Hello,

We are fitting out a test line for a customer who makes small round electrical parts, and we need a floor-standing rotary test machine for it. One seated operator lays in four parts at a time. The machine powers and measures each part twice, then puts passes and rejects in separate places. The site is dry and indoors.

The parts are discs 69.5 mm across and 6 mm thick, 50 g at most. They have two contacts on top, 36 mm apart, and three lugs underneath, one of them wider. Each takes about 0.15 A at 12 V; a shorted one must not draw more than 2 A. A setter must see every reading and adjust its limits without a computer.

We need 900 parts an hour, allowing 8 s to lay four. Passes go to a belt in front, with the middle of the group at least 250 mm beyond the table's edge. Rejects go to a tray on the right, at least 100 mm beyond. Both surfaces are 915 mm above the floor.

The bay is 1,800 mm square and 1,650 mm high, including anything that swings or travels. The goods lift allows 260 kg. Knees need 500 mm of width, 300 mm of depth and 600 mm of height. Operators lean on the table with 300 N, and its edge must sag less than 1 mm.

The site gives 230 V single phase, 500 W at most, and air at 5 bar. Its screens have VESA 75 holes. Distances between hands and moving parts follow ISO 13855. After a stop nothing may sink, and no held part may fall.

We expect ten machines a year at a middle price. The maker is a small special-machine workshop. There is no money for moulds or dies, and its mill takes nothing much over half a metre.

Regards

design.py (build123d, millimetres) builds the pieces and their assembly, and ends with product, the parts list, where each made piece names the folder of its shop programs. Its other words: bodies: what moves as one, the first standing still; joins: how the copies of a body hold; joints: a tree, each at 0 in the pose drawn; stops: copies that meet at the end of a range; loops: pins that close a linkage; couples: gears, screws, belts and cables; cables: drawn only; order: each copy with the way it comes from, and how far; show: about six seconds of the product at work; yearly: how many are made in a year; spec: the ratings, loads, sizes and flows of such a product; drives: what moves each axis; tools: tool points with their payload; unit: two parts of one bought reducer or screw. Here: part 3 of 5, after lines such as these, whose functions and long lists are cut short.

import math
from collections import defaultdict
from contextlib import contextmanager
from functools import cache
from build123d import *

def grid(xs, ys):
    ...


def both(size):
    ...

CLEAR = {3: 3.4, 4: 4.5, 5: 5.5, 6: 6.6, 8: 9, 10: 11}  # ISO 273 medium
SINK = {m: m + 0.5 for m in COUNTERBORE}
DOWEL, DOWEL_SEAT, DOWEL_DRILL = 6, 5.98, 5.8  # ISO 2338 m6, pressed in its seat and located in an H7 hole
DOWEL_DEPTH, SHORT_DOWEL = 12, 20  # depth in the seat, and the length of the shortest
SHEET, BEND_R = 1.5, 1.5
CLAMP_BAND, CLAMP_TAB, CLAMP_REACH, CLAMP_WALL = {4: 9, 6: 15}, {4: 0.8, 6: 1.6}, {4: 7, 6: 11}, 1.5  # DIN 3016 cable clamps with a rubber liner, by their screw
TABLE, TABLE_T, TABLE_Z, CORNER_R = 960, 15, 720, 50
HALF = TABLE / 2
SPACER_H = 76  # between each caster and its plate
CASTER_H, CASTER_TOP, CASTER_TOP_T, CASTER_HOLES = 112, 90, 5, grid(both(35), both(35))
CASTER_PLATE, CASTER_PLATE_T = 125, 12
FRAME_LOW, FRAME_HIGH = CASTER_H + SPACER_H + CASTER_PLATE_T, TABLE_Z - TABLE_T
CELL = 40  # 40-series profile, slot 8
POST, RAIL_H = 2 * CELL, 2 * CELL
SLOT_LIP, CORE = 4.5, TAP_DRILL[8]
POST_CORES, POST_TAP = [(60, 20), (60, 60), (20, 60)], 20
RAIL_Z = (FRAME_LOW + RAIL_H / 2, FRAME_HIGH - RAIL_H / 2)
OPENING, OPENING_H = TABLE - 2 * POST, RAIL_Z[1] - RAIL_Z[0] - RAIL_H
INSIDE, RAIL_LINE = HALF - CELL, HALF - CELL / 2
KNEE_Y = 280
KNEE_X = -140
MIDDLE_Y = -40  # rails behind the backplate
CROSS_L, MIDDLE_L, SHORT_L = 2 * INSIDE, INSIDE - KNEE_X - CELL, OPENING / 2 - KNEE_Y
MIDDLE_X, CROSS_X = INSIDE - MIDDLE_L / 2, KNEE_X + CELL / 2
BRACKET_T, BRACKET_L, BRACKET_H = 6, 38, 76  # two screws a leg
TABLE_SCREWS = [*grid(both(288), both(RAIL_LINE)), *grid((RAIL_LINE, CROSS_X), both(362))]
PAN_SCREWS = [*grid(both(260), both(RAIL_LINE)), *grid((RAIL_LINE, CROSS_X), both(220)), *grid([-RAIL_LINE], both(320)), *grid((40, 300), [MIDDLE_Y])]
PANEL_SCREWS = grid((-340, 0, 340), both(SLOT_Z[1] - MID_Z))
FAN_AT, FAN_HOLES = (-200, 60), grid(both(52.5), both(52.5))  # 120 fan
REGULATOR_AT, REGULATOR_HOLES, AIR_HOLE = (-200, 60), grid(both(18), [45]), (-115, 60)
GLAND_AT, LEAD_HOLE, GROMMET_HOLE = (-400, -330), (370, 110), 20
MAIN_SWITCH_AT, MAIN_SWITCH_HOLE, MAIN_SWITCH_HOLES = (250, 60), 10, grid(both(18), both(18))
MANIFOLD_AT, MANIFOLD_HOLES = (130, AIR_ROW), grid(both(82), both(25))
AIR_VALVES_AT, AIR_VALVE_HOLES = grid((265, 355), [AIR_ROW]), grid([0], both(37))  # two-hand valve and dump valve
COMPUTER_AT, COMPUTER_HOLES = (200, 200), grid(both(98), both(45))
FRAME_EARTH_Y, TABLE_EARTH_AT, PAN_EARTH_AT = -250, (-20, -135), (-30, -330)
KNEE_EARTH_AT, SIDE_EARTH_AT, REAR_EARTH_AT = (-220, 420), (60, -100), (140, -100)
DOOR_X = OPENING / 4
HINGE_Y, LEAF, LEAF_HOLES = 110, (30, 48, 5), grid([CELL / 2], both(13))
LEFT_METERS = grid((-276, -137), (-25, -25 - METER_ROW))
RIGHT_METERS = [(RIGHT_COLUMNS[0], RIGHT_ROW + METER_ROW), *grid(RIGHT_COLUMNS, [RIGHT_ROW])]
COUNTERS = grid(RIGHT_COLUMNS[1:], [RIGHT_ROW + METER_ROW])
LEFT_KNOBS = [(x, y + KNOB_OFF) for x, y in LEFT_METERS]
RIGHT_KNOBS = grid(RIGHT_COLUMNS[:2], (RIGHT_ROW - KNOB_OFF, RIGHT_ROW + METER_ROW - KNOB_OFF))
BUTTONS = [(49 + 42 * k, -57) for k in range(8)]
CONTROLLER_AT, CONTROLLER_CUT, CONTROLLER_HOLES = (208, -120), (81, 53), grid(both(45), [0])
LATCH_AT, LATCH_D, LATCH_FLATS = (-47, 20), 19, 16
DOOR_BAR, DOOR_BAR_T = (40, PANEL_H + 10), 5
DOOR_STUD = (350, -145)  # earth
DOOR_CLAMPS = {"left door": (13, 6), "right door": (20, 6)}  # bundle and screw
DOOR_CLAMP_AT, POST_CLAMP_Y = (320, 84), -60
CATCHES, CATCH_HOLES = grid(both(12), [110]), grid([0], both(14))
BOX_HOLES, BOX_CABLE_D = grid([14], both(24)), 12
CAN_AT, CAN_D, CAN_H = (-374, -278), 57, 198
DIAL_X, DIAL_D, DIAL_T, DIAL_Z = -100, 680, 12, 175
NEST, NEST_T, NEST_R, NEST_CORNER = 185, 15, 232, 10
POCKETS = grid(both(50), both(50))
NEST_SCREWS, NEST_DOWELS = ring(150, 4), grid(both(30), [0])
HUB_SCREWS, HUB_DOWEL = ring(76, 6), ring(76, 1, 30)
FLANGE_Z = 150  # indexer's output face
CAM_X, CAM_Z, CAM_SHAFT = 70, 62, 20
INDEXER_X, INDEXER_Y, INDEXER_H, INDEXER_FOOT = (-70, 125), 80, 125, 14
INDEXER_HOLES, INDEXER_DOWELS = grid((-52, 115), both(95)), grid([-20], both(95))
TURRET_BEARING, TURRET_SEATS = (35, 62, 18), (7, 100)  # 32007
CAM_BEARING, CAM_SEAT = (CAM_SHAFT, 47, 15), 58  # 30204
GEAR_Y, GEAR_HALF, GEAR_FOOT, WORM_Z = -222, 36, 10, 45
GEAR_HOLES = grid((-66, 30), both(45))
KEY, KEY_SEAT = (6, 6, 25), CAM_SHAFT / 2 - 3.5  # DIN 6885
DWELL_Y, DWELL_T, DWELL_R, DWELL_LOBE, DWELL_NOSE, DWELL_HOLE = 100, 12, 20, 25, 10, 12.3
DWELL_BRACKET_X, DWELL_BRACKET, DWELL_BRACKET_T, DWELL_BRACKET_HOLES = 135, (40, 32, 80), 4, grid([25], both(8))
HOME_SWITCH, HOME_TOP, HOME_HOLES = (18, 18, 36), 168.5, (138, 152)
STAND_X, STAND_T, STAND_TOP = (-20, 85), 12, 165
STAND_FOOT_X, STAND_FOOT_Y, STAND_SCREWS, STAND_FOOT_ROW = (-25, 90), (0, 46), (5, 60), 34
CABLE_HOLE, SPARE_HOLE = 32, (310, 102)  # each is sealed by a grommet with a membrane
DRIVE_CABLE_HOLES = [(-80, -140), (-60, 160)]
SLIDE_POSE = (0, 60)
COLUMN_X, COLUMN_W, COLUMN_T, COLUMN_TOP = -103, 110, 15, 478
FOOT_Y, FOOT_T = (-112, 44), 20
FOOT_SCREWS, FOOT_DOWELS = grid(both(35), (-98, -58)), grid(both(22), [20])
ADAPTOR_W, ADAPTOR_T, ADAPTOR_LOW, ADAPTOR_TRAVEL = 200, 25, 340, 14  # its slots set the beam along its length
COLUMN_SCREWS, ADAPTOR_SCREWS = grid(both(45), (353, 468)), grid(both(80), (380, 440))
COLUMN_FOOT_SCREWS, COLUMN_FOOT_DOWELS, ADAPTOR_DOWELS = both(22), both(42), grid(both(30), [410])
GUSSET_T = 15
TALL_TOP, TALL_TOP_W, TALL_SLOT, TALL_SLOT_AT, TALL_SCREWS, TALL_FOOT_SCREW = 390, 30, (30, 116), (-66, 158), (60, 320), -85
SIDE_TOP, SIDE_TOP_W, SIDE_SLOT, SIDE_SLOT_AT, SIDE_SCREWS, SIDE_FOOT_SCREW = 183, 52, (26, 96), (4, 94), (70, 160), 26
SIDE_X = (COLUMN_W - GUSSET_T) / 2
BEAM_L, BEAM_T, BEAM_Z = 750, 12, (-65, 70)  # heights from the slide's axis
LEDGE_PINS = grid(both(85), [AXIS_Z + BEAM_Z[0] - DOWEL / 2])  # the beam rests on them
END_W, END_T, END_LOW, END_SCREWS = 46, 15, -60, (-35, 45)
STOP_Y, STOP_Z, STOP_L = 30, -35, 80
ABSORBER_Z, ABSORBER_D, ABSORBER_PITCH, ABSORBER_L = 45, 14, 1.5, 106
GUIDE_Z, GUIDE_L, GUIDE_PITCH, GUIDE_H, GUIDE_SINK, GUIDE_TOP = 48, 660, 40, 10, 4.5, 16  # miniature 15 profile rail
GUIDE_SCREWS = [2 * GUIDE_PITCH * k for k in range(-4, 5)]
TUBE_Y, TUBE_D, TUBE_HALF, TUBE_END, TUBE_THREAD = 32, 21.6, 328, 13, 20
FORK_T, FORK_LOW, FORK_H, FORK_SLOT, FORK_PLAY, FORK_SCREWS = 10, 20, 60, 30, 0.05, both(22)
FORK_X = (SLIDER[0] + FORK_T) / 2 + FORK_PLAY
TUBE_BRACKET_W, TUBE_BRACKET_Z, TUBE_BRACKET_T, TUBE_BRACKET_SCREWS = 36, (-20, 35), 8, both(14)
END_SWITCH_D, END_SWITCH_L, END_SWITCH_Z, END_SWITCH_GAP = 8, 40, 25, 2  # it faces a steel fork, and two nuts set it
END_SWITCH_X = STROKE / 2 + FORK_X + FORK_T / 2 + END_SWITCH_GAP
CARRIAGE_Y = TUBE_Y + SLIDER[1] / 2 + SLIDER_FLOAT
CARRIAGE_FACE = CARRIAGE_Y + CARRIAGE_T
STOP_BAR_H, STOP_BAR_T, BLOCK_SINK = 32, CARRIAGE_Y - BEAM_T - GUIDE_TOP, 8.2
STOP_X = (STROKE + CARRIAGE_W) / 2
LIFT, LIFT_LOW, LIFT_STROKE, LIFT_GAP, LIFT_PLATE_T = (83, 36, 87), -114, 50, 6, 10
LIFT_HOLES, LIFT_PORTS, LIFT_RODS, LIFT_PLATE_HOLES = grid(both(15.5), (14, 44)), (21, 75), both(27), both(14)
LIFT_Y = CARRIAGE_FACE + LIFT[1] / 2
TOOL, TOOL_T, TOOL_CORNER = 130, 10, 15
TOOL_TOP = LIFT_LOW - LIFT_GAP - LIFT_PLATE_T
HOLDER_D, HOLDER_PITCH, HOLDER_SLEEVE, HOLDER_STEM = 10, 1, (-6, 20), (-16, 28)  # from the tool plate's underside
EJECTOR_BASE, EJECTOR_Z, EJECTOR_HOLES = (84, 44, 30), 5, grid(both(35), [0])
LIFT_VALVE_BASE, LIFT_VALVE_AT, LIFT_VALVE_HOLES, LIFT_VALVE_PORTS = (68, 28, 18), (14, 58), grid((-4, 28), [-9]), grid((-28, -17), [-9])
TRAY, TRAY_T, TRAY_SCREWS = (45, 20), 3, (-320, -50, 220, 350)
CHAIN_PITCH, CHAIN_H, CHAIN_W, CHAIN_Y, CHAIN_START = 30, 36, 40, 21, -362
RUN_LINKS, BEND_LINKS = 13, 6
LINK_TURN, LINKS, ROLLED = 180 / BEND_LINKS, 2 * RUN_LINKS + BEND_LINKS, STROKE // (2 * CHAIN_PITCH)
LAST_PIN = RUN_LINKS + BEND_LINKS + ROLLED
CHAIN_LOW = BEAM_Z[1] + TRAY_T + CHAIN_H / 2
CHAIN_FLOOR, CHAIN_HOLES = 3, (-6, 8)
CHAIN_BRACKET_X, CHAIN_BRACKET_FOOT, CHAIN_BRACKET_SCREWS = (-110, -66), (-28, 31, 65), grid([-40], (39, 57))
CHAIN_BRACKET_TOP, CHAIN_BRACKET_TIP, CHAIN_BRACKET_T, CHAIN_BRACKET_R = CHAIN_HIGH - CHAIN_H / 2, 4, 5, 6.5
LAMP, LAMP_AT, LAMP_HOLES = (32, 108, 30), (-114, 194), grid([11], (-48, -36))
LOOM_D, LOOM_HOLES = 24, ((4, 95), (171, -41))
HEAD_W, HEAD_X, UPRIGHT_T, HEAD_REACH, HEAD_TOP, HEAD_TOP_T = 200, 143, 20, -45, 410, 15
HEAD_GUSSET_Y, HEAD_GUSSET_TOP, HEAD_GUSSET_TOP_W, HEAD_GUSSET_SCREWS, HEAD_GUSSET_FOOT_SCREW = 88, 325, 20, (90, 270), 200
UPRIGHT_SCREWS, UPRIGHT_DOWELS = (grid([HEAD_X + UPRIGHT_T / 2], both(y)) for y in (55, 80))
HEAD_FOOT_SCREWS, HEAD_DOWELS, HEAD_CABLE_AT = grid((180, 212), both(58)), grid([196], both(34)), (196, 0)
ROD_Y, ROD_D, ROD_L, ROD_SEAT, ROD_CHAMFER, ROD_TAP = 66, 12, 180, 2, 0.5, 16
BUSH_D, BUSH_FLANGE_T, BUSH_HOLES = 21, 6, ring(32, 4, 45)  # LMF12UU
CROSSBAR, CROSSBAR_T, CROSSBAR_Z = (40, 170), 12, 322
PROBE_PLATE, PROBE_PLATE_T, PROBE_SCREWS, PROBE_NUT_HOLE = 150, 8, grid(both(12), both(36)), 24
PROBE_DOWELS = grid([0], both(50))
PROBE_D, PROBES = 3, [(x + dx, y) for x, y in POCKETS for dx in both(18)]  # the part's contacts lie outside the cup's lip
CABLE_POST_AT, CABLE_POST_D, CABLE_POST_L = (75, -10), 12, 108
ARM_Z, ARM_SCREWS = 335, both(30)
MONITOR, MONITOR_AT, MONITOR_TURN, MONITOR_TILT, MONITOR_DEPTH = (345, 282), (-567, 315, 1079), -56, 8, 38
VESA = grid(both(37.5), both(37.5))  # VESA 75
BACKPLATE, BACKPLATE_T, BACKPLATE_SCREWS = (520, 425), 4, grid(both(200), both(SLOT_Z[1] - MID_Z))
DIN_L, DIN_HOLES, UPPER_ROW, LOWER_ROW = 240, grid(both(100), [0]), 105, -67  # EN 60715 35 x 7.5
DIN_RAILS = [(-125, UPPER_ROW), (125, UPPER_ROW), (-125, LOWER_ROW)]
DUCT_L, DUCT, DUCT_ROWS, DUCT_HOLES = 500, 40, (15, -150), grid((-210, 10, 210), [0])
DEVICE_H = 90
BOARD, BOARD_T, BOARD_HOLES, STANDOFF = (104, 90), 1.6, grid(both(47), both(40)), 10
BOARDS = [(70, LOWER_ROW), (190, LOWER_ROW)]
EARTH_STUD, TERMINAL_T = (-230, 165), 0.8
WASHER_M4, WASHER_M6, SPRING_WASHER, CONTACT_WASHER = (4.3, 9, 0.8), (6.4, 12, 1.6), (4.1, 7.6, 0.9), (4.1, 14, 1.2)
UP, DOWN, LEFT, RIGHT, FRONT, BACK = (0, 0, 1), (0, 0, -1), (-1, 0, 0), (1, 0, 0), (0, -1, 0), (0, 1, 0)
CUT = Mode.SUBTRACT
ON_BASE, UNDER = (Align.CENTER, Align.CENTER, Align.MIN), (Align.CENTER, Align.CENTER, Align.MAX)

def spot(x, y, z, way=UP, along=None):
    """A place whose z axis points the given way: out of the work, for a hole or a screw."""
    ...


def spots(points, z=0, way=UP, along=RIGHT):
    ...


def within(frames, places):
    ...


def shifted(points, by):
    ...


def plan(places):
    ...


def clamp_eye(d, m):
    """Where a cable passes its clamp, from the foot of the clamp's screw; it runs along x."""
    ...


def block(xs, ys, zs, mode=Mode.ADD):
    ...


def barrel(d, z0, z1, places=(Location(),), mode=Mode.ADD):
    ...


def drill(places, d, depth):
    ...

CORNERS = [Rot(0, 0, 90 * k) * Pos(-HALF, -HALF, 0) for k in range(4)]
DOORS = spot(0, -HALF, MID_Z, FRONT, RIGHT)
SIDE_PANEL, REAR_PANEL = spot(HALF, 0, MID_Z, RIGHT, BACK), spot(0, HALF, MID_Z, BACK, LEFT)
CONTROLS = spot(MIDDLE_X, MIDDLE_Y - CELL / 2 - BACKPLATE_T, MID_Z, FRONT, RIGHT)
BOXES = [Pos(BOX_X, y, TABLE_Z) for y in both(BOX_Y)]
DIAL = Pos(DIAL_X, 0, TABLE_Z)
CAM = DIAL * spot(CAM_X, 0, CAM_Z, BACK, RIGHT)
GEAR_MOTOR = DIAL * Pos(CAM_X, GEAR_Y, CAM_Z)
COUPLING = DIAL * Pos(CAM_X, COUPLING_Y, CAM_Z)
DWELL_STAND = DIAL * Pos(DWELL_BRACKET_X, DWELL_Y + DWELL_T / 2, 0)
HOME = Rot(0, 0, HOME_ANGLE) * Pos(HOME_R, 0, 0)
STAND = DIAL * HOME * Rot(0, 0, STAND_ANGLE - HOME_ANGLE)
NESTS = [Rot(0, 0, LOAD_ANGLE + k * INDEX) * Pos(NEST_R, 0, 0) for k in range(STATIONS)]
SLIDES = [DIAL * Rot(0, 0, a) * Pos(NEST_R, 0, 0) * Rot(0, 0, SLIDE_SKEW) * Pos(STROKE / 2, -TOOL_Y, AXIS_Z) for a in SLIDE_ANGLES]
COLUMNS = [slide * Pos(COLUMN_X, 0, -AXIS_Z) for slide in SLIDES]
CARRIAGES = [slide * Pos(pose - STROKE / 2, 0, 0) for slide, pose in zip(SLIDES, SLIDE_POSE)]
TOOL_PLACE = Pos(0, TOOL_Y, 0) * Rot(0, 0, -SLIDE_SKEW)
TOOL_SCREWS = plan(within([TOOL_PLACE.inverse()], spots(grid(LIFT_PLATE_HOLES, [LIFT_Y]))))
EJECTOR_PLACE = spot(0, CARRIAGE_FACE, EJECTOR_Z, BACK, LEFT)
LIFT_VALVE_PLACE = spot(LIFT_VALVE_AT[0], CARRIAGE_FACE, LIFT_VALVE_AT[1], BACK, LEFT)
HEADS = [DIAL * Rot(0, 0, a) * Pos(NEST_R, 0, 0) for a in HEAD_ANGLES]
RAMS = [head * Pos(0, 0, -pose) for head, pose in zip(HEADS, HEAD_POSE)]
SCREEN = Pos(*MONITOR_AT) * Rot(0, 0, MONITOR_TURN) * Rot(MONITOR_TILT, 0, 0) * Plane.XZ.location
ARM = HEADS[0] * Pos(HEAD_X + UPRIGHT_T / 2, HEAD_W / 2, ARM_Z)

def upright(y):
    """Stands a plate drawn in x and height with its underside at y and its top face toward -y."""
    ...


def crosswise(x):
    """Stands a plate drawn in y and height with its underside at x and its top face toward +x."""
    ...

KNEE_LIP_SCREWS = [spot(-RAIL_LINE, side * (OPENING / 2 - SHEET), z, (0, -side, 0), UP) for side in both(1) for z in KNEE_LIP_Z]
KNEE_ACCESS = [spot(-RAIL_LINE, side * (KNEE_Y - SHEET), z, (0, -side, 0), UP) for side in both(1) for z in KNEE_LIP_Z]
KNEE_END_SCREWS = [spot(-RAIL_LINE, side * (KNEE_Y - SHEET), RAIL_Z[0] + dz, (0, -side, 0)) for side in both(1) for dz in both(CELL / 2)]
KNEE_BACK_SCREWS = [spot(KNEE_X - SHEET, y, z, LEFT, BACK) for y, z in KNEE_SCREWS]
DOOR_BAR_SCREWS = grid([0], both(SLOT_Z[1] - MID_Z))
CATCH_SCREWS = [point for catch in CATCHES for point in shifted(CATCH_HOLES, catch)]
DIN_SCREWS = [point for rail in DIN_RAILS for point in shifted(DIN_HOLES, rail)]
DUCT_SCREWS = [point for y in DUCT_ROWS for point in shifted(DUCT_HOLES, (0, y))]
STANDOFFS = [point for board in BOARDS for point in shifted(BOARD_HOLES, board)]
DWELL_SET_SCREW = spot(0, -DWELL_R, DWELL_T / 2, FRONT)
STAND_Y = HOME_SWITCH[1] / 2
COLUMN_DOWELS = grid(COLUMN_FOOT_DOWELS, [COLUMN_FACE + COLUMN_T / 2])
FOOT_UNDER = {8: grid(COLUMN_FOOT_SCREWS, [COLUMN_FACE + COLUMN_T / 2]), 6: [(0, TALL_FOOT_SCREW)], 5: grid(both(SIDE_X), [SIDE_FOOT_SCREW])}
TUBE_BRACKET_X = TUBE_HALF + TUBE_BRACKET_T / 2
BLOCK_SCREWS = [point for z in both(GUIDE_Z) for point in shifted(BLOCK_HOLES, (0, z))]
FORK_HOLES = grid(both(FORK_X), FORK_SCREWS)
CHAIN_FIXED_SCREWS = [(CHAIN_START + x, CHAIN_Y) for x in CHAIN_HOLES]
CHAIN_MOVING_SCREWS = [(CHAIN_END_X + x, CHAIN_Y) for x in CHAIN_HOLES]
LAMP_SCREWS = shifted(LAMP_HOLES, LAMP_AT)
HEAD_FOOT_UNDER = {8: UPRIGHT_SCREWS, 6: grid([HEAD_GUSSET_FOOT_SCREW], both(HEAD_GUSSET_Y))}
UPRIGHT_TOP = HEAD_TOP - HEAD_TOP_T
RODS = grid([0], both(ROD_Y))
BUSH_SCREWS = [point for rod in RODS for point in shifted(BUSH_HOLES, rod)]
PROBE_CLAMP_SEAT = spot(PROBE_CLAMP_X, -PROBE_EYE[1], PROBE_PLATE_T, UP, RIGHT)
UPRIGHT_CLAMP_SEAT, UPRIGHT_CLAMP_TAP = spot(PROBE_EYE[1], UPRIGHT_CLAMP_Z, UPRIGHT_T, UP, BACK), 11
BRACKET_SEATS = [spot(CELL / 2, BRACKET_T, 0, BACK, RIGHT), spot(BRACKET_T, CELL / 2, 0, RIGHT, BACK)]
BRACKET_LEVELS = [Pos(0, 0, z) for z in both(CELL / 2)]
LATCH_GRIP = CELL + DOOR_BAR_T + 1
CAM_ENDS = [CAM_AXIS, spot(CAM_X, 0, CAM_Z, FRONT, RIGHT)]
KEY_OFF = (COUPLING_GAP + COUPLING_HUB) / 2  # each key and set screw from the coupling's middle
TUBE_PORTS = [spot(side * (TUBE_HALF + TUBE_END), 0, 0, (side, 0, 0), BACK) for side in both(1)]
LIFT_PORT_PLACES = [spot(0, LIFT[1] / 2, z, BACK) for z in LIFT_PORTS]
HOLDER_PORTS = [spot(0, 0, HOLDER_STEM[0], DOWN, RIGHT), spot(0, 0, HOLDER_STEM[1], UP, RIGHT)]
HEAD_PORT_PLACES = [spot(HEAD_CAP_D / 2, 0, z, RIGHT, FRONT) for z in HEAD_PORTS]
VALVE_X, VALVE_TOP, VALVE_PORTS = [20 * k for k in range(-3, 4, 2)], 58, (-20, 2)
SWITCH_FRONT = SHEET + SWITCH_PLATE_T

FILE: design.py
@cache
def make_cable_clamp(d, m):
    band, tab, eye = CLAMP_BAND[m], CLAMP_TAB[m], clamp_eye(d, m)
    with BuildPart() as clamp:
        block(both(band / 2), (-band / 2, eye[1]), (0, tab))
        barrel(d + 2 * CLAMP_WALL, *both(band / 2 + CLAMP_WALL), [spot(*eye, RIGHT, BACK)])
        barrel(d, *both(band), [spot(*eye, RIGHT, BACK)], CUT)
        drill([spot(0, 0, tab)], CLEAR[m], tab)
    return clamp.part


@cache
def make_mains_plug():
    with BuildPart() as plug:
        barrel(37, 0, 18)
        Cone(6, 18.5, 38, align=UNDER)
        barrel(4.8, 18, 37, spots(grid(both(9.5), [0])))
    return plug.part


# ================================================================ places of the pieces, in the order of assembly
PLACES, BODIES, STANDARD, JOINS, ORDER = defaultdict(list), defaultdict(list), {}, [], []
BENCH = [ORDER]
SCREW_STANDARD = {"Cap screw": "ISO4762", "Button screw": "ISO7380", "Countersunk screw": "ISO10642", "Set screw": "ISO4026"}


def xyz(vector):
    return [round(c, 4) for c in vector]


def point(frame, x=0, y=0, z=0):
    return xyz((frame * Pos(x, y, z)).position)


def heading(frame, way=UP):
    return xyz((frame * Pos(way)).position - frame.position)


def holes(frame, points, z=0, way=UP, along=RIGHT):
    return within([frame], spots(points, z, way, along))


def copies(piece, places, body):
    names = [f"{piece}-{len(PLACES[piece]) + k + 1}" for k in range(len(places))]
    PLACES[piece] += places
    BODIES[body] += names
    return names


def put(piece, places, way=UP, travel=40, body="frame", join=None):
    """Brings copies to their places from a way that is given in the piece's own axes."""
    names, steps = copies(piece, places, body), defaultdict(list)
    for name, place in zip(names, places):
        steps[tuple(heading(place, way))].append(name)
    BENCH[-1] += [{"put": step, "from": list(side), "travel": travel} for side, step in steps.items()]
    JOINS.extend([name, *join] for name in names if join)
    return names


def unit(frame, parts, way=UP, travel=40, join=None):
    """Brings the parts of one bought unit together; each is (piece, body) or (piece, body, place in the frame)."""
    names = [copies(piece, [frame * (place[0] if place else Location())], body)[0] for piece, body, *place in parts]
    BENCH[-1].append({"put": names, "from": heading(frame, way), "travel": travel})
    JOINS.extend([[names[0], *join]] if join else [])
    return names


@contextmanager
def bench(name):
    BENCH.append([])
    yield
    ORDER.append({"group": name, "steps": BENCH.pop()})


def fit(name, *moves):
    ORDER.append({"put": [f"@{name}"], "path": [xyz(move) for move in moves]})


def screws(m, length, places, body="frame", kind="Cap screw", travel=None):
    STANDARD[f"{kind} M{m}x{length}"] = f"{SCREW_STANDARD[kind]} M{m}x{length}"
    return put(f"{kind} M{m}x{length}", places, UP, travel or length + 2, body)


def sunk_screws(m, length, places, body="frame"):
    return screws(m, length, [place * Pos(0, 0, -SINK[m]) for place in places], body)


def button_screws(m, length, places, body="frame", travel=None):
    return screws(m, length, places, body, "Button screw", travel)


def bolts(length, places, grip, body="frame", side=None):
    """M4 button screws with their lock nuts; in a tight corner a nut is first brought in from the side."""
    button_screws(4, length, places, body)
    for place in places:
        path = [heading(place, (0, 0, grip - length - 4)), *([heading(place, side)] if side else [])]
        BENCH[-1].append({"put": copies("Lock nut M4", [place * spot(0, 0, -grip, DOWN, RIGHT)], body), "path": path})


def dowels(length, places, into, body="frame"):
    STANDARD[f"Dowel {DOWEL}x{length}"] = f"ISO2338 {DOWEL}x{length}"
    put(f"Dowel {DOWEL}x{length}", places, UP, length + 2, body, (into, "press"))


def hammer_nuts(places, under, m=6):
    """Drops a nut into the slot under each screw's seat and turns it; the slot runs along the seat's x."""
    for place in places:
        nut = place * Pos(0, 0, -under - SLOT_LIP)
        put(f"Hammer nut M{m}", [nut], UP, 15)
        BENCH[-1][-1]["turn"] = {"at": point(nut), "axis": heading(nut), "angle": 90}


def along_slots(frame, points, z, way):
    """Seats over the rails of the table's frame: the front, middle and rear ones lie along x, the others along y."""
    return [frame * spot(x, y, z, way, RIGHT if y in (*both(RAIL_LINE), MIDDLE_Y) else BACK) for x, y in points]


def stack(seat, layers, body="frame"):
    """Lays washers and terminals, each (piece, thickness), on a seat, and gives the seat on top of them."""
    for piece, t in layers:
        put(piece, [seat], UP, 30, body)
        seat = seat * Pos(0, 0, t)
    return seat


SPRUNG = ("Spring washer M4", SPRING_WASHER[2])
EARTH_RING = [("Earth terminal", TERMINAL_T), SPRUNG]


def earth_screw(seat):
    """The contact washer bites through the anodising."""
    button_screws(4, 12, [stack(seat, [("Contact washer M4", CONTACT_WASHER[2]), *EARTH_RING])])


def earth_stud(seat, sheet, body="frame"):
    put("Weld stud", [seat], UP, 30, body, (sheet, "weld"))
    put("Nut M4", [stack(seat * Pos(0, 0, 1), EARTH_RING, body)], UP, 30, body)


# ---------------------------------------------------------------- frame
LYING, QUARTER = Plane.YZ.location, Rot(0, 0, 90)
CASTER_PLATES = [corner * Pos(0, 0, FRAME_LOW - CASTER_PLATE_T) for corner in CORNERS]
CASTERS = [Pos(point(plate, CASTER_PLATE / 2, CASTER_PLATE / 2, -SPACER_H)) for plate in CASTER_PLATES]
FRAME_EARTH = spot(CROSS_X, FRAME_EARTH_Y, FRAME_LOW + RAIL_H, UP, BACK)
KNEE_EARTH = spot(KNEE_X, *KNEE_EARTH_AT, RIGHT, BACK)


def fit_brackets(places, on_post=False):
    seats = within(within(places, BRACKET_LEVELS), [BRACKET_SEATS[0], BRACKET_SEATS[1] * (QUARTER if on_post else Location())])
    hammer_nuts(seats, BRACKET_T)
    put("Corner bracket", places, (0.7071, 0.7071, 0), 20)
    screws(6, 16, seats, travel=60)


def build_frame():
    put("Corner post", [corner * Pos(0, 0, FRAME_LOW) for corner in CORNERS])
    put("Caster plate", CASTER_PLATES, DOWN)
    sunk_screws(8, 20, within(CASTER_PLATES, spots(POST_CORES, 0, DOWN)))
    put("Long rail", [Rot(0, 0, side) * Pos(0, -RAIL_LINE, z) * LYING for side in (0, 90, 180) for z in RAIL_Z], LEFT, 60)
    put("Short rail", [Pos(-RAIL_LINE, side * (KNEE_Y + SHORT_L / 2), RAIL_Z[0]) * Rot(0, 0, -90 * side) * LYING for side in both(1)], UP, 60)
    for z in RAIL_Z:
        sides = [(corner * Pos(POST, CELL, z), corner * spot(CELL, POST, z, DOWN, BACK)) for corner in CORNERS]
        places = [place for pair in sides for place in pair]
        fit_brackets([place for place in places if z == RAIL_Z[0] or point(place)[0] > -INSIDE], on_post=True)
    put("Cross rail", [Pos(CROSS_X, 0, z) * QUARTER * LYING for z in RAIL_Z], BACK, 100)
    put("Middle rail", [Pos(MIDDLE_X, MIDDLE_Y, z) * LYING for z in RAIL_Z], BACK, 100)
    near, behind = KNEE_X + CELL, MIDDLE_Y + CELL / 2
    fit_brackets([Pos(x, y, z) * Rot(0, 0, turn) for z in RAIL_Z for x, y, turn in ((near, -INSIDE, 0), (near, INSIDE, -90), (near, behind, 0), (INSIDE, behind, 90))])
    hammer_nuts([FRAME_EARTH], 0, 4)
    earth_screw(FRAME_EARTH)
    with bench("knee well"):
        (well,) = put("Knee well", [Location()])
        earth_stud(KNEE_EARTH, well)
    hammer_nuts(KNEE_BACK_SCREWS + KNEE_LIP_SCREWS, SHEET)
    fit("knee well", (-HALF, 0, 0))
    button_screws(6, 12, KNEE_BACK_SCREWS)
    button_screws(6, 12, KNEE_LIP_SCREWS, travel=150)
    put("Hole plug", KNEE_ACCESS, UP, 20, join=(well, "snap"))
    button_screws(8, 16, KNEE_END_SCREWS)
    bar = DOORS * Pos(0, 0, -CELL - DOOR_BAR_T)
    hammer_nuts(holes(bar, DOOR_BAR_SCREWS, 0, DOWN), DOOR_BAR_T)
    put("Door bar", [bar], DOWN)
    screws(6, 16, holes(bar, DOOR_BAR_SCREWS, 0, DOWN))
    put("Door catch", holes(bar, CATCHES, DOOR_BAR_T), UP, 60)
    screws(4, 16, holes(bar, CATCH_SCREWS, 0, DOWN))

# ---------------------------------------------------------------- controls, table and floor pan
DEVICES = {  # width, height, depth, terminals in a row, rows; rail, place along it
    "Breaker": ((36, DEVICE_H, 75, 2), 0, [-100]),
    "Motor breaker": ((45, DEVICE_H, 75, 3), 0, [-56]),
    "Contactor": ((45, DEVICE_H, 85, 4), 0, [-8, 40]),
    "Safety relay": ((22.5, DEVICE_H, 110, 4, 2), 0, [78]),
    "Two-hand relay": ((22.5, DEVICE_H, 110, 4, 2), 0, [104]),
    "Control supply": ((40, DEVICE_H, 110, 4), 1, [-90]),
    "Controller": ((170, DEVICE_H, 80, 24, 2), 1, [30]),
    "Terminal strip": ((180, 56, 60, 30), 2, [-28]),
    "Test supply": ((53, DEVICE_H, 60, 4), 2, [92]),
}
TOP = Pos(0, 0, FRAME_HIGH)
PAN = Pos(0, 0, FRAME_LOW - SHEET)
MANIFOLD, COMPUTER = PAN * Pos(*MANIFOLD_AT, SHEET), PAN * Pos(*COMPUTER_AT, SHEET)
TWO_HAND_VALVE, DUMP_VALVE = holes(PAN, AIR_VALVES_AT, SHEET)
EARTH = CONTROLS * Pos(*EARTH_STUD) * Rot(0, 0, 180)
TABLE_EARTH, PAN_EARTH = TOP * spot(*TABLE_EARTH_AT, 0, DOWN, FRONT), PAN * spot(*PAN_EARTH_AT, SHEET, UP, BACK)


def build_controls():
    with bench("backplate"):
        put("Backplate", [CONTROLS])
        rails = put("DIN rail", holes(CONTROLS, DIN_RAILS))
        button_screws(4, 6, holes(CONTROLS, DIN_SCREWS, 1))
        put("Cable duct", holes(CONTROLS, grid([0], DUCT_ROWS)))
        button_screws(4, 6, holes(CONTROLS, DUCT_SCREWS, 2))
        put("Standoff", holes(CONTROLS, STANDOFFS), UP, 10)
        put("Relay board", holes(CONTROLS, BOARDS, STANDOFF))
        screws(3, 6, holes(CONTROLS, STANDOFFS, STANDOFF + BOARD_T))
        button_screws(4, 6, [stack(EARTH, EARTH_RING)])
        for piece, (_, rail, xs) in DEVICES.items():
            put(piece, holes(CONTROLS, shifted(grid(xs, [0]), DIN_RAILS[rail])), UP, 60, join=(rails[rail], "snap"))
    hammer_nuts(holes(CONTROLS, BACKPLATE_SCREWS), BACKPLATE_T)
    fit("backplate", (0, -20, 0), (0, 0, 520))
    put("Washer M6", holes(CONTROLS, BACKPLATE_SCREWS), UP, 150)
    button_screws(6, 16, holes(CONTROLS, BACKPLATE_SCREWS, WASHER_M6[2]), travel=150)


def build_table():
    with bench("table"):
        (table,) = put("Top plate", [TOP])
        for piece, place in zip(("Motor grommet", "Table grommet", "Blind grommet"), holes(TOP, [*DRIVE_CABLE_HOLES, SPARE_HOLE], TABLE_T)):
            put(piece, [place], join=(table, "snap"))
        put("Head grommet", within(HEADS, spots([HEAD_CABLE_AT])), join=(table, "snap"))
        put("Loom grommet", [column * Pos(*hole) for column, hole in zip(COLUMNS, LOOM_HOLES)], join=(table, "snap"))
        unit(BOXES[0], [("Stop box base", "frame"), ("Stop box lid", "frame"), ("Stop mushroom", "frame")])
        unit(BOXES[1], [("Start box base", "frame"), ("Start box lid", "frame")])
        screws(4, 25, within(BOXES, spots(BOX_HOLES, -TABLE_T, DOWN)))
        earth_screw(TABLE_EARTH)
    seats = along_slots(TOP, TABLE_SCREWS, TABLE_T, UP)
    hammer_nuts(seats, TABLE_T)
    fit("table", (0, 0, 60))
    sunk_screws(6, 20, seats)
    with bench("floor pan"):
        (pan,) = put("Floor pan", [PAN])
        earth_stud(PAN_EARTH, pan)
        unit(MANIFOLD, [("Valve manifold", "frame"), *[("Check block", "frame", Pos(x, 0, VALVE_TOP)) for x in VALVE_X]])
        bolts(16, holes(MANIFOLD, MANIFOLD_HOLES, 6), 6 + SHEET)
        for piece, place in (("Two-hand valve", TWO_HAND_VALVE), ("Dump valve", DUMP_VALVE)):
            put(piece, [place])
            bolts(12, holes(place, AIR_VALVE_HOLES, 4), 4 + SHEET)
        put("Computer", [COMPUTER])
        bolts(10, holes(COMPUTER, COMPUTER_HOLES, 2), 2 + SHEET)
        put("Cable gland", holes(PAN, [GLAND_AT], 0, DOWN))
        put("Gland nut", holes(PAN, [GLAND_AT], SHEET))
    seats = along_slots(PAN, PAN_SCREWS, 0, DOWN)
    hammer_nuts(seats, SHEET)
    fit("floor pan", (0, 0, -150))
    button_screws(6, 12, seats)
    put("Caster spacer", CASTERS, DOWN)
    for caster in CASTERS:
        unit(caster, [("Caster body", "frame"), ("Caster foot", "frame"), ("Caster wheel", "frame")], DOWN)
    screws(8, 90, within(CASTERS, spots(CASTER_HOLES, -CASTER_TOP_T, DOWN)))


# ---------------------------------------------------------------- dial
DWELL_SWITCH = DWELL_STAND * spot(0, 0, CAM_Z, RIGHT, BACK)


def build_dial():
    turret_parts = [("Turret bearing", "frame", Pos(0, 0, z)) for z in TURRET_SEATS]
    turret_parts += [("Turret cover", "frame", Pos(0, 0, INDEXER_H)), ("Turret seal", "frame", Pos(0, 0, INDEXER_H + 1))]
    cam_parts = [(piece, "frame", end * Pos(0, 0, z)) for end in CAM_ENDS for piece, z in (("Cam bearing", CAM_SEAT), ("Cam cover", INDEXER_Y), ("Cam seal", INDEXER_Y + 1))]
    with bench("indexer"):
        housing, *_ = unit(DIAL, [("Indexer housing", "frame"), ("Indexer turret", "dial"), ("Indexer cam", "cam shaft"), *turret_parts, *cam_parts])
        dowels(24, holes(DIAL, INDEXER_DOWELS, DOWEL_DEPTH, DOWN), housing)
    fit("indexer", (0, 0, 120))
    screws(8, 25, holes(DIAL, INDEXER_HOLES, INDEXER_FOOT))
    hubs = [Location(), Rot(0, 0, 180)]
    keys = within(within([COUPLING], hubs), [Pos(0, KEY_OFF, KEY_SEAT)])
    put("Parallel key", keys[:1], UP, 20, "cam shaft", ("Indexer cam-1", "press"))
    unit(COUPLING, [*[("Coupling hub", "cam shaft", hub) for hub in hubs], ("Coupling spider", "cam shaft")], FRONT, 40)
    with bench("gear motor"):
        unit(GEAR_MOTOR, [("Gear motor case", "frame"), ("Gear motor output", "cam shaft"), ("Motor capacitor", "frame")])
        put("Parallel key", keys[1:], UP, 20, "cam shaft", ("Gear motor output-1", "press"))
    fit("gear motor", (0, -120, 0))
    screws(8, 20, holes(GEAR_MOTOR, GEAR_HOLES, GEAR_FOOT - CAM_Z))
    screws(5, 12, within(keys, [Pos(0, 0, KEY[1] + 12)]), "cam shaft", "Set screw", 20)
    dwell_cam = CAM * Pos(0, 0, DWELL_Y)
    put("Dwell cam", [dwell_cam], UP, 30, "cam shaft")
    screws(5, 10, [dwell_cam * DWELL_SET_SCREW], "cam shaft", "Set screw")
    put("Dwell bracket", [DWELL_STAND])
    screws(5, 12, holes(DWELL_STAND, DWELL_BRACKET_HOLES, DWELL_BRACKET_T))
    put("Switch nut", [DWELL_SWITCH * spot(0, 0, 0, DOWN, RIGHT)], UP, 10)
    put("Dwell switch", [DWELL_SWITCH], UP, 50)
    put("Switch nut", [DWELL_SWITCH * Pos(0, 0, DWELL_BRACKET_T)], UP, 25)
    with bench("home stand"):
        put("Sensor foot", [STAND])
        put("Sensor stand", [STAND * upright(STAND_Y + STAND_T)], BACK)
        sunk_screws(5, 16, holes(STAND, grid(STAND_SCREWS, [STAND_Y + STAND_T / 2]), 0, DOWN))
        put("Home switch", [STAND], FRONT)
        screws(3, 25, holes(STAND * upright(-STAND_Y), grid([0], HOME_HOLES)))
    fit("home stand", (0, 0, 60))
    sunk_screws(5, 16, holes(STAND, grid(STAND_SCREWS, [STAND_FOOT_ROW]), STAND_T))
    dial = DIAL * Pos(0, 0, DIAL_Z)
    nests = within([dial * Pos(0, 0, DIAL_T)], NESTS)
    with bench("dial"):
        put("Dial", [dial], body="dial")
        screws(5, 10, [dial * HOME * spot(0, 0, 0, DOWN)], "dial")
        dowels(24, within(nests, spots(NEST_DOWELS, 1 - DIAL_T)), "Dial-1", "dial")
        put("Nest", nests, body="dial")
        sunk_screws(5, 20, within(nests, spots(NEST_SCREWS, NEST_T)), "dial")
    dowels(45, holes(DIAL, HUB_DOWEL, FLANGE_Z - 9), "Indexer turret-1", "dial")
    put("Dial hub", [DIAL * Pos(0, 0, FLANGE_Z)], UP, 50, "dial")
    fit("dial", (0, 0, 60))
    screws(8, 50, holes(dial, HUB_SCREWS, DIAL_T), "dial")


# ---------------------------------------------------------------- probe heads
def build_head(name, head, ram):
    top, cylinder, crossbar = head * Pos(0, 0, UPRIGHT_TOP), head * Pos(0, 0, HEAD_TOP), ram * Pos(0, 0, CROSSBAR_Z)
    plate, probe_plate = head * crosswise(HEAD_X), crossbar * Pos(0, 0, -PROBE_PLATE_T)
    with bench(name):
        (stand,) = put("Head upright", [plate])
        for z, way in ((FOOT_T + DOWEL_DEPTH, DOWN), (UPRIGHT_TOP - DOWEL_DEPTH, UP)):
            dowels(24, holes(head, UPRIGHT_DOWELS, z, way), stand)
        put("Head foot", [head], DOWN)
        sunk_screws(8, 30, holes(head, HEAD_FOOT_UNDER[8], 0, DOWN))
        put("Head gusset", [head * upright(y + GUSSET_T / 2) for y in both(HEAD_GUSSET_Y)], RIGHT, 80)
        sunk_screws(6, 25, holes(head, HEAD_FOOT_UNDER[6], 0, DOWN) + holes(plate, grid(both(HEAD_GUSSET_Y), HEAD_GUSSET_SCREWS), 0, DOWN))
        put("Head top", [top])
        sunk_screws(8, 25, holes(top, UPRIGHT_SCREWS, HEAD_TOP_T))
        put("Ball bush", holes(cylinder, RODS))
        screws(4, 16, holes(cylinder, BUSH_SCREWS, BUSH_FLANGE_T))
        put("Cable post", holes(cylinder, [CABLE_POST_AT]))
        screws(6, 25, holes(top, [CABLE_POST_AT], 0, DOWN))
        moving = head.inverse() * ram
        unit(cylinder, [("Head cylinder body", "frame"), ("Head cylinder rod", name, moving), ("Stroke sleeve", name, moving)], UP, 160)
        put("Nose nut", [top * spot(0, 0, 0, DOWN, RIGHT)], UP, 140)
        put("Flow valve", within([cylinder], HEAD_PORT_PLACES), UP, 10)
        put("Ram nut", [crossbar * Pos(0, 0, CROSSBAR_T)], DOWN, 30, name)
        (bar,) = put("Crossbar", [crossbar], DOWN, 30, name)
        put("Ram nut", [crossbar * spot(0, 0, 0, DOWN, RIGHT)], UP, 15, name)
        put("Guide rod", holes(crossbar, RODS, CROSSBAR_T - ROD_SEAT), UP, 140, name)
        sunk_screws(6, 16, holes(crossbar, RODS, 0, DOWN), name)
        dowels(SHORT_DOWEL, holes(crossbar, PROBE_DOWELS, CROSSBAR_T, DOWN), bar, name)
        (insulator,) = put("Probe plate", [probe_plate], DOWN, 30, name)
        screws(4, 16, holes(probe_plate, PROBE_SCREWS, 0, DOWN), name)
        for place in holes(crossbar, PROBES):
            put("Test probe", [place], DOWN, 30, name, (insulator, "press"))
        put("Probe cable clamp", [probe_plate * PROBE_CLAMP_SEAT], UP, 15, name)
        bolts(16, holes(probe_plate, plan([PROBE_CLAMP_SEAT]), 0, DOWN), PROBE_PLATE_T + CLAMP_TAB[4], name, side=(0, 120, 0))
        put("Probe cable clamp", [plate * UPRIGHT_CLAMP_SEAT])
        button_screws(4, 10, [plate * UPRIGHT_CLAMP_SEAT * Pos(0, 0, CLAMP_TAB[4])])
    dowels(30, holes(head, HEAD_DOWELS, -DOWEL_DEPTH), "Top plate-1")
    fit(name, (0, 0, 250))
    sunk_screws(8, 25, holes(head, HEAD_FOOT_SCREWS, FOOT_T))


# ---------------------------------------------------------------- slides
def chain_bend(pin, rolled):
    """How far the chain bends at a pin once so many links have rolled down on the tray."""
    first, last = RUN_LINKS + rolled, RUN_LINKS + BEND_LINKS + rolled
    return LINK_TURN / 2 if pin in (first, last) else LINK_TURN if first < pin < last else 0


def chain_links(rolled):
    """The place of each link on its slide."""
    links, place = [], Pos(CHAIN_START, CHAIN_Y, CHAIN_LOW)
    for pin in range(LINKS):
        links.append(place * Rot(0, -chain_bend(pin, rolled), 0))
        place = links[-1] * Pos(CHAIN_PITCH, 0, 0)
    return links


def link_body(letter, link):
    return "frame" if link < RUN_LINKS else f"carriage {letter}" if link >= LAST_PIN else f"chain {letter} link {link}"


UNLOADERS = {letter: (slide, column, carriage, pose // (2 * CHAIN_PITCH)) for letter, slide, column, carriage, pose in zip("AB", SLIDES, COLUMNS, CARRIAGES, SLIDE_POSE)}
ENDS = [(side, (side, 0, 0)) for side in both(1)]


def build_column(letter, column):
    plate, adaptor = column * upright(-ADAPTOR_T), column * upright(0)
    with bench(f"column {letter}"):
        (stand,) = put("Column", [plate])
        dowels(24, holes(column, COLUMN_DOWELS, FOOT_T + DOWEL_DEPTH, DOWN), stand)
        put("Column foot", [column], DOWN)
        sunk_screws(8, 30, holes(column, FOOT_UNDER[8], 0, DOWN))
        put("Tall gusset", [column * crosswise(-GUSSET_T / 2)], LEFT, 90)
        sunk_screws(6, 20, holes(plate, grid([0], TALL_SCREWS), 0, DOWN))
        sunk_screws(6, 25, holes(column, FOOT_UNDER[6], 0, DOWN))
        put("Side gusset", [column * crosswise(x - GUSSET_T / 2) for x in both(SIDE_X)], RIGHT, 90)
        sunk_screws(5, 20, holes(plate, grid(both(SIDE_X), SIDE_SCREWS), COLUMN_T))
        sunk_screws(5, 25, holes(column, FOOT_UNDER[5], 0, DOWN))
    dowels(30, holes(column, FOOT_DOWELS, -DOWEL_DEPTH), "Top plate-1")
    fit(f"column {letter}", (0, 0, 500))
    sunk_screws(8, 25, holes(column, FOOT_SCREWS, FOOT_T))
    with bench(f"adaptor {letter}"):
        (seat,) = put("Adaptor plate", [adaptor])
        dowels(SHORT_DOWEL, holes(adaptor, ADAPTOR_DOWELS, ADAPTOR_T - DOWEL_DEPTH) + holes(adaptor, LEDGE_PINS, DOWEL_DEPTH, DOWN), seat)
    fit(f"adaptor {letter}", Vector(heading(column, BACK)) * 30)
    sunk_screws(6, 25, holes(plate, COLUMN_SCREWS, COLUMN_T))


def build_guideway(letter, slide, carriage):
    beam, tube, moving = slide * upright(BEAM_T), slide * Pos(0, TUBE_Y, 0), f"carriage {letter}"
    rails = [spot(0, BEAM_T, z, BACK, RIGHT) for z in both(GUIDE_Z)]
    put("Beam", [beam])
    put("Guide rail", within([slide], rails))
    screws(3, 10, within(within([slide], rails), spots(grid(GUIDE_SCREWS, [0]), GUIDE_H - GUIDE_SINK)))
    put("Ball block", within([carriage], rails), LEFT, 200, moving)
    put("Cylinder bracket", [slide * crosswise(TUBE_HALF)], UP, 60)
    sunk_screws(4, 16, holes(beam, grid([TUBE_BRACKET_X], TUBE_BRACKET_SCREWS), BEAM_T))
    unit(tube, [("Cylinder tube", "frame"), ("Cylinder slider", moving, slide.inverse() * carriage)], LEFT, BEAM_L)
    put("Cylinder bracket", [slide * crosswise(-TUBE_HALF - TUBE_BRACKET_T)], DOWN, 60)
    sunk_screws(4, 16, holes(beam, grid([-TUBE_BRACKET_X], TUBE_BRACKET_SCREWS), BEAM_T))
    put("Tube nut", [tube * spot(side * (TUBE_HALF + TUBE_BRACKET_T), 0, 0, way, BACK) for side, way in ENDS], UP, 50)
    put("Flow valve", within([tube], TUBE_PORTS), UP, 40)
    put("End switch", [tube * spot(side * END_SWITCH_X, 0, END_SWITCH_Z, way, BACK) for side, way in ENDS], UP, 40)
    put("End switch nut", [tube * spot(side * TUBE_HALF, 0, END_SWITCH_Z, (-side, 0, 0), BACK) for side in both(1)], UP, 14)
    put("End switch nut", [tube * spot(side * (TUBE_HALF + TUBE_BRACKET_T), 0, END_SWITCH_Z, way, BACK) for side, way in ENDS], UP, 25)
    put("End plate", [slide * crosswise(BEAM_L / 2)])
    put("End plate", [slide * crosswise(-BEAM_L / 2 - END_T)], DOWN)
    outside = BEAM_L / 2 + END_T
    screws(5, 25, [slide * spot(side * outside, BEAM_T / 2, z, way) for side, way in ENDS for z in END_SCREWS])
    put("Shock absorber", [slide * spot(side * STOP_X, STOP_Y, ABSORBER_Z, way) for side, way in ENDS], UP, 80)
    put("Absorber nut", [slide * spot(side * outside, STOP_Y, ABSORBER_Z, way, BACK) for side, way in ENDS], UP, 50)
    screws(10, STOP_L, [slide * spot(side * (STOP_X + STOP_L), STOP_Y, STOP_Z, way) for side, way in ENDS], kind="Set screw")
    put("Nut M10", [slide * spot(side * outside, STOP_Y, STOP_Z, way, BACK) for side, way in ENDS], UP, 20)


def build_carriage(letter, carriage):
    moving, lowering = f"carriage {letter}", f"tool {letter}"
    plate, lift = carriage * upright(CARRIAGE_FACE), carriage * Pos(0, LIFT_Y, LIFT_LOW)
    tool, ejector = carriage * TOOL_PLACE * Pos(0, 0, TOOL_TOP - TOOL_T), carriage * EJECTOR_PLACE
    put("Stop bar", holes(carriage * upright(CARRIAGE_Y), grid([0], both(GUIDE_Z))), DOWN, 50, moving)
    put("Driver fork", [carriage * crosswise(x - FORK_T / 2) for x in both(FORK_X)], RIGHT, 40, moving)
    put("Carriage plate", [plate], DOWN, 40, moving)
    screws(3, 30, holes(plate, BLOCK_SCREWS, BLOCK_SINK, DOWN), moving)
    sunk_screws(4, 16, holes(plate, FORK_HOLES, 0, DOWN), moving)
    unit(lift, [("Lift body", moving), ("Lift plate", lowering)], BACK)
    screws(5, 45, [lift * spot(x, LIFT[1] / 2, z, BACK) for x, z in LIFT_HOLES], moving)
    put("Push-in fitting", within([lift], LIFT_PORT_PLACES), UP, 10, moving)
    put("Lift valve", [carriage * LIFT_VALVE_PLACE], UP, 40, moving)
    screws(4, 25, holes(carriage * LIFT_VALVE_PLACE, LIFT_VALVE_HOLES, LIFT_VALVE_BASE[2]), moving)
    put("Ejector block", [ejector], UP, 70, moving)
    screws(4, 40, holes(ejector, EJECTOR_HOLES, EJECTOR_BASE[2]), moving)
    put("Tool plate", [tool], DOWN, 40, lowering)
    sunk_screws(5, 12, holes(tool, TOOL_SCREWS, 0, DOWN), lowering)
    for place in holes(tool, POCKETS):
        put("Cup holder", [place], DOWN, 30, lowering)
        put("Holder nut", [place * Pos(0, 0, TOOL_T)], UP, 20, lowering)
        put("Push-in fitting", [place * HOLDER_PORTS[1]], UP, 10, lowering)
        unit(place * Pos(0, 0, HOLDER_STEM[0]), [("Cup fitting", lowering), ("Vacuum cup", lowering)], DOWN, 20)


def build_chain(letter, slide, carriage, rolled):
    moving, tray, bracket = f"carriage {letter}", slide * Pos(0, 0, BEAM_Z[1]), carriage * upright(CARRIAGE_FACE + CHAIN_BRACKET_T)
    links = chain_links(rolled)
    put("Chain tray", [tray])
    screws(3, 10, holes(tray, grid(TRAY_SCREWS, [BEAM_T / 2]), TRAY_T), kind="Countersunk screw")
    put("Chain fixed run", [slide * links[0]], UP, 60)
    bolts(12, holes(tray, CHAIN_FIXED_SCREWS, TRAY_T + CHAIN_FLOOR), TRAY_T + CHAIN_FLOOR, side=(0, 120, 0))
    put("Chain bracket", [bracket], DOWN, 80, moving)
    screws(4, 12, holes(bracket, CHAIN_BRACKET_SCREWS, 0, DOWN), moving)
    if letter == "B":
        put("Reject lamp", holes(bracket, [LAMP_AT]), DOWN, 40, moving)
        button_screws(4, 16, holes(bracket, LAMP_SCREWS, CHAIN_BRACKET_T), moving)
    singles = [("Chain link", link_body(letter, k), links[k]) for k in range(RUN_LINKS, LAST_PIN)]
    for piece, body, link in [*singles, ("Chain moving run", moving, links[LAST_PIN])]:
        BENCH[-1].append({"put": copies(piece, [slide * link], body), "in_place": "opened"})  # its cheeks spring over the pins
    bolts(16, holes(carriage, CHAIN_MOVING_SCREWS, CHAIN_BRACKET_TOP + CHAIN_FLOOR), CHAIN_BRACKET_T + CHAIN_FLOOR, moving)


def build_unloader(letter, slide, column, carriage, rolled):
    build_column(letter, column)
    with bench(f"slide {letter}"):
        build_guideway(letter, slide, carriage)
        build_carriage(letter, carriage)
        build_chain(letter, slide, carriage, rolled)
    fit(f"slide {letter}", (0, 0, 450))
    sunk_screws(6, 30, holes(column * upright(0), ADAPTOR_SCREWS, ADAPTOR_T))


# ---------------------------------------------------------------- doors, panels and monitor
FAN, REGULATOR = SIDE_PANEL * Pos(*FAN_AT, -25), REAR_PANEL * Pos(*REGULATOR_AT, SHEET)
MAIN_SWITCH = SIDE_PANEL * Pos(*MAIN_SWITCH_AT)
SIDE_EARTH, REAR_EARTH = SIDE_PANEL * spot(*SIDE_EARTH_AT, 0, DOWN, LEFT), REAR_PANEL * spot(*REAR_EARTH_AT, 0, DOWN, BACK)
LATCH, CONTROLLER = DOORS * Pos(*LATCH_AT), DOORS * Pos(*CONTROLLER_AT)
PLUG = spot(-330, -215, 18.5, RIGHT, BACK)


def door_earth(side):
    return DOORS * spot(side * DOOR_STUD[0], DOOR_STUD[1], -SHEET, DOWN, (-side, 0, 0))


def door_clamps(name, side):
    """The seats of the two clamps that hold a door's leads: over the post's rear slot, and on the door."""
    x, y = DOOR_CLAMP_AT
    on_post = spot(side * OPENING / 2, POST_CLAMP_Y, CELL / 2 - POST, (-side, 0, 0), (0, side, 0))
    on_door = spot(side * x, y - clamp_eye(*DOOR_CLAMPS[name])[1], -SHEET, DOWN, LEFT)
    return within([DOORS], [on_post, on_door])


def build_door(name, side, meters, knobs):
    clamp, (post_seat, door_seat) = (f"{name.capitalize()} cable clamp", CLAMP_TAB[6]), door_clamps(name, side)
    hinges = [DOORS * Pos(side * OPENING / 2, y) * Rot(0, 0, 90 + 90 * side) for y in both(HINGE_Y)]
    on_door, on_post = (within(hinges, spots([(way * x, y) for x, y in LEAF_HOLES], LEAF[2], UP, BACK)) for way in (1, -1))
    with bench(name):
        (sheet,) = put(name.capitalize(), [DOORS * Pos(side * DOOR_X, 0)], body=name)
        earth_stud(door_earth(side), sheet, name)
        put("Weld stud", [door_seat], UP, 30, name, (sheet, "weld"))
        put("Lock nut M4", [stack(door_seat, [clamp, ("Contact washer M4", CONTACT_WASHER[2])], name)], UP, 30, name)
        for hinge in hinges:
            unit(hinge, [("Hinge post leaf", "frame"), ("Hinge door leaf", name)])
        screws(5, 16, on_door, name, "Countersunk screw")
        put("Lock nut M5", within(on_door, [spot(0, 0, -LEAF[2] - SHEET, DOWN, RIGHT)]), UP, 20, name)
        put("Panel meter", holes(DOORS, meters), UP, 90, name, (sheet, "snap"))
        pots = put("Potentiometer", holes(DOORS, knobs, -SHEET), DOWN, 90, name)
        put("Potentiometer nut", holes(DOORS, knobs), UP, 20, name)
        JOINS.extend([knob, pot, "press"] for knob, pot in zip(put("Knob", holes(DOORS, knobs, 1), UP, 20, name), pots))
        if side < 0:
            unit(LATCH, [("Latch body", name), ("Latch handle", "latch")], UP, 60)
            put("Latch nut", [LATCH * spot(0, 0, -SHEET, DOWN, RIGHT)], UP, 60, name)
        else:
            put("Counter", holes(DOORS, COUNTERS), UP, 50, name, (sheet, "snap"))
            for place in holes(DOORS, BUTTONS):
                unit(place, [("Button body", name), ("Button cap", name)], UP, 50)
            put("Button nut", holes(DOORS, BUTTONS, -SHEET, DOWN), UP, 80, name)
            unit(CONTROLLER, [("Speed controller", name), ("Speed knob", name)], UP, 100)
            bolts(12, holes(CONTROLLER, CONTROLLER_HOLES, 4), 4 + SHEET, name)
    hammer_nuts([post_seat], 0)
    button_screws(6, 12, [stack(post_seat, [clamp])])
    hammer_nuts(on_post, LEAF[2], 5)
    fit(name, (0, -150, 0))
    screws(5, 16, on_post, kind="Countersunk screw")
    if side < 0:
        put("Latch tongue", [LATCH], DOWN, 60, "latch")
        seat = stack(LATCH * spot(0, 0, -LATCH_GRIP - 3, DOWN), [("Washer M4", WASHER_M4[2]), SPRUNG], "latch")
        button_screws(4, 10, [seat], "latch", 60)


def build_panels():
    with bench("side panel"):
        (sheet,) = put("Side panel", [SIDE_PANEL])
        earth_stud(SIDE_EARTH, sheet)
        put("Main switch", [MAIN_SWITCH], DOWN)
        put("Switch plate", [MAIN_SWITCH])
        button_screws(4, 16, holes(MAIN_SWITCH, MAIN_SWITCH_HOLES, SWITCH_FRONT))
        put("Switch knob", [MAIN_SWITCH], join=("Main switch-1", "press"))
        put("Fan", [FAN], DOWN)
        bolts(35, holes(FAN, FAN_HOLES, 25 + SHEET), 25 + SHEET)
    with bench("rear panel"):
        (sheet,) = put("Rear panel", [REAR_PANEL])
        earth_stud(REAR_EARTH, sheet)
        put("Panel grommet", holes(REAR_PANEL, [AIR_HOLE, LEAD_HOLE], SHEET), join=(sheet, "snap"))
        put("Filter regulator", [REGULATOR])
        bolts(12, holes(REGULATOR, REGULATOR_HOLES, 3), 3 + SHEET)
    for name, frame in (("side panel", SIDE_PANEL), ("rear panel", REAR_PANEL)):
        hammer_nuts(holes(frame, PANEL_SCREWS, SHEET), SHEET)
        fit(name, Vector(heading(frame)) * 60)
        button_screws(6, 12, holes(frame, PANEL_SCREWS, SHEET))


def build_monitor():
    put("Monitor arm", [ARM], BACK)
    screws(6, 16, [ARM * spot(0, 6, z, BACK) for z in ARM_SCREWS])
    put("Monitor", [SCREEN])
    screws(4, 10, holes(SCREEN, VESA, -MONITOR_DEPTH - 3, DOWN))


def set_down():
    put("Aerosol can", [Pos(*CAN_AT, TABLE_Z)], UP, 300, join=("Top plate-1", "rests"))
    put("Mains plug", [PLUG], DOWN, 200)


build_frame()
build_controls()
build_table()
build_dial()

for number, (head, ram) in enumerate(zip(HEADS, RAMS), 1):
    build_head(f"head {number}", head, ram)
for letter, unloader in UNLOADERS.items():
    build_unloader(letter, *unloader)
build_door("right door", 1, RIGHT_METERS, RIGHT_KNOBS)
build_door("left door", -1, LEFT_METERS, LEFT_KNOBS)
build_panels()
build_monitor()
set_down()


# ================================================================ cables and air tubes
CABLES = []
CORD, LOOM, WRAP, EARTH_WIRE = "black rubber", "#55585c plastic", "#656764 plastic", "#7fa32b plastic"
TUBING, MAIN_AIR = "#d3dadc plastic", "#2f6db5 plastic"
UPPER_FACE, STRIP_TOP, STRIP_LOW = UPPER_ROW - DEVICE_H / 2, LOWER_ROW + 28, LOWER_ROW - 28
BOARD_TOP, BOARD_LOW, BOARD_ENTRY = LOWER_ROW + BOARD[1] / 2 - 2, LOWER_ROW - BOARD[1] / 2 + 2, STANDOFF + BOARD_T + 4
WORLD, LEFT_WAY, RIGHT_WAY = Location(), KNEE_X + 22, INSIDE + 7  # the ways past the backplate's two edges
LANES = defaultdict(int)


def via(frame, *points, body="frame"):
    return [(body, Vector(point(frame, *p))) for p in points]


def rounded_run(corners, radius):
    """Straight runs between corners, each rounded as far as the radius or its neighbours allow."""
    legs = [b[1] - a[1] for a, b in zip(corners, corners[1:])]
    turns = [0, *[math.radians(a.get_angle(b)) for a, b in zip(legs, legs[1:])], 0]
    wants = [radius * math.tan(turn / 2) for turn in turns]
    shares = [min(1, leg.length / max(a + b, 1)) for leg, a, b in zip(legs, wants, wants[1:])]
    marks = [(*corners[0], legs[0])]
    for k, (body, corner) in enumerate(corners[1:-1], 1):
        cut, before, after = wants[k] * min(shares[k - 1], shares[k]), legs[k - 1].normalized(), legs[k].normalized()
        crown = [(body, corner + (after - before).normalized() * cut * math.tan(turns[k] / 4), before + after)] if turns[k] > 1 else []
        marks += [(body, corner - before * cut, before), *crown, (body, corner + after * cut, after)]
    marks.append((*corners[-1], legs[-1]))
    kept = [mark for mark, after in zip(marks, marks[1:]) if (after[1] - mark[1]).length > 2] + marks[-1:]
    return [[body, xyz(at), xyz(way.normalized())] for body, at, way in kept]


def lead(d, finish, *spans, radius=None):
    """One cable. Between two spans it hangs free, or follows the points of a span that has its headings."""
    runs = [span if len(span[0]) == 3 else rounded_run(span, radius or 4 * d) for span in spans]
    CABLES.append({"d": d, "finish": finish, "through": [mark for run in runs for mark in run]})


def lane(row, face):
    """The next free place in a duct, on the side away from the device."""
    side = math.copysign(1, DUCT_ROWS[row] - face)
    LANES[row, side] += 1
    return DUCT_ROWS[row] + side * (13 - 6 * (LANES[row, side] // 4 % 2)), 13 + 7 * (LANES[row, side] % 4)


def into_duct(way, row, x, face, z=None):
    """From a way beside the backplate along a duct, and out through its slot at x to a device's face."""
    y, height = lane(row, face)
    return via(CONTROLS, (way - MIDDLE_X, y, z or height), (x, y, z or height), (x, face, z or height))


def jumper(d, frame, start, end, way, reach, body="frame", finish=LOOM):
    """A bow between two terminals that face the same way."""
    a, b, out = Vector(start), Vector(end), Vector(way)
    far = max(a.dot(out), b.dot(out)) + reach
    lead(d, finish, via(frame, a, a + out * (far - a.dot(out)), b + out * (far - b.dot(out)), b, body=body))


def across(row, start, end, z, finish=LOOM):
    """Through a duct from one device's face to another's; each is (x, face)."""
    y = DUCT_ROWS[row]
    lead(4, finish, via(CONTROLS, (*start, z), (start[0], y, z), (end[0], y, z), (*end, z)))


def wire_backplate():
    top, supply_top, supply_low = UPPER_ROW + DEVICE_H / 2, LOWER_ROW + DEVICE_H / 2, LOWER_ROW - DEVICE_H / 2
    mains = ((-215, -195, 20), (-232, 25, 40), (-120, -98, 30))  # breaker to motor breaker and control supply; contactor to contactor
    safety = ((-50, -28, 70), (-145, -25, 50), (-75, -18, 15))  # safety relay to two-hand relay, and on to both coils
    feeds = ((45, 85, 20), (-44, 35, 60), (-14, 40, 80))  # 24 V to the PLC and both relays
    reports = ((-54, 105, 46), (-21, 115, 36), (-170, 125, 26))  # both relays and the motor breaker to PLC inputs
    for start, end, z in mains + safety + feeds + reports:
        jumper(3, CONTROLS, (start, top, z), (end, top, z), BACK, 16 + z / 4)
    across(0, (-180, UPPER_FACE), (-140, UPPER_FACE), 22, CORD)  # motor breaker to contactor
    across(0, (20, UPPER_FACE), (-20, supply_top), 30, CORD)  # mains on to the test supply
    across(1, (-40, supply_low), (-80, STRIP_LOW), 22)
    across(0, (40, UPPER_FACE), (-80, STRIP_TOP), 20)
    across(0, (80, UPPER_FACE), (-120, STRIP_TOP), 26)
    for output, feed, (x, _) in zip((100, 220), (-100, -140), BOARDS):
        across(0, (output, UPPER_FACE), (x - 10, BOARD_TOP), BOARD_ENTRY)
        across(0, (feed, STRIP_TOP), (x + 30, BOARD_TOP), BOARD_ENTRY)
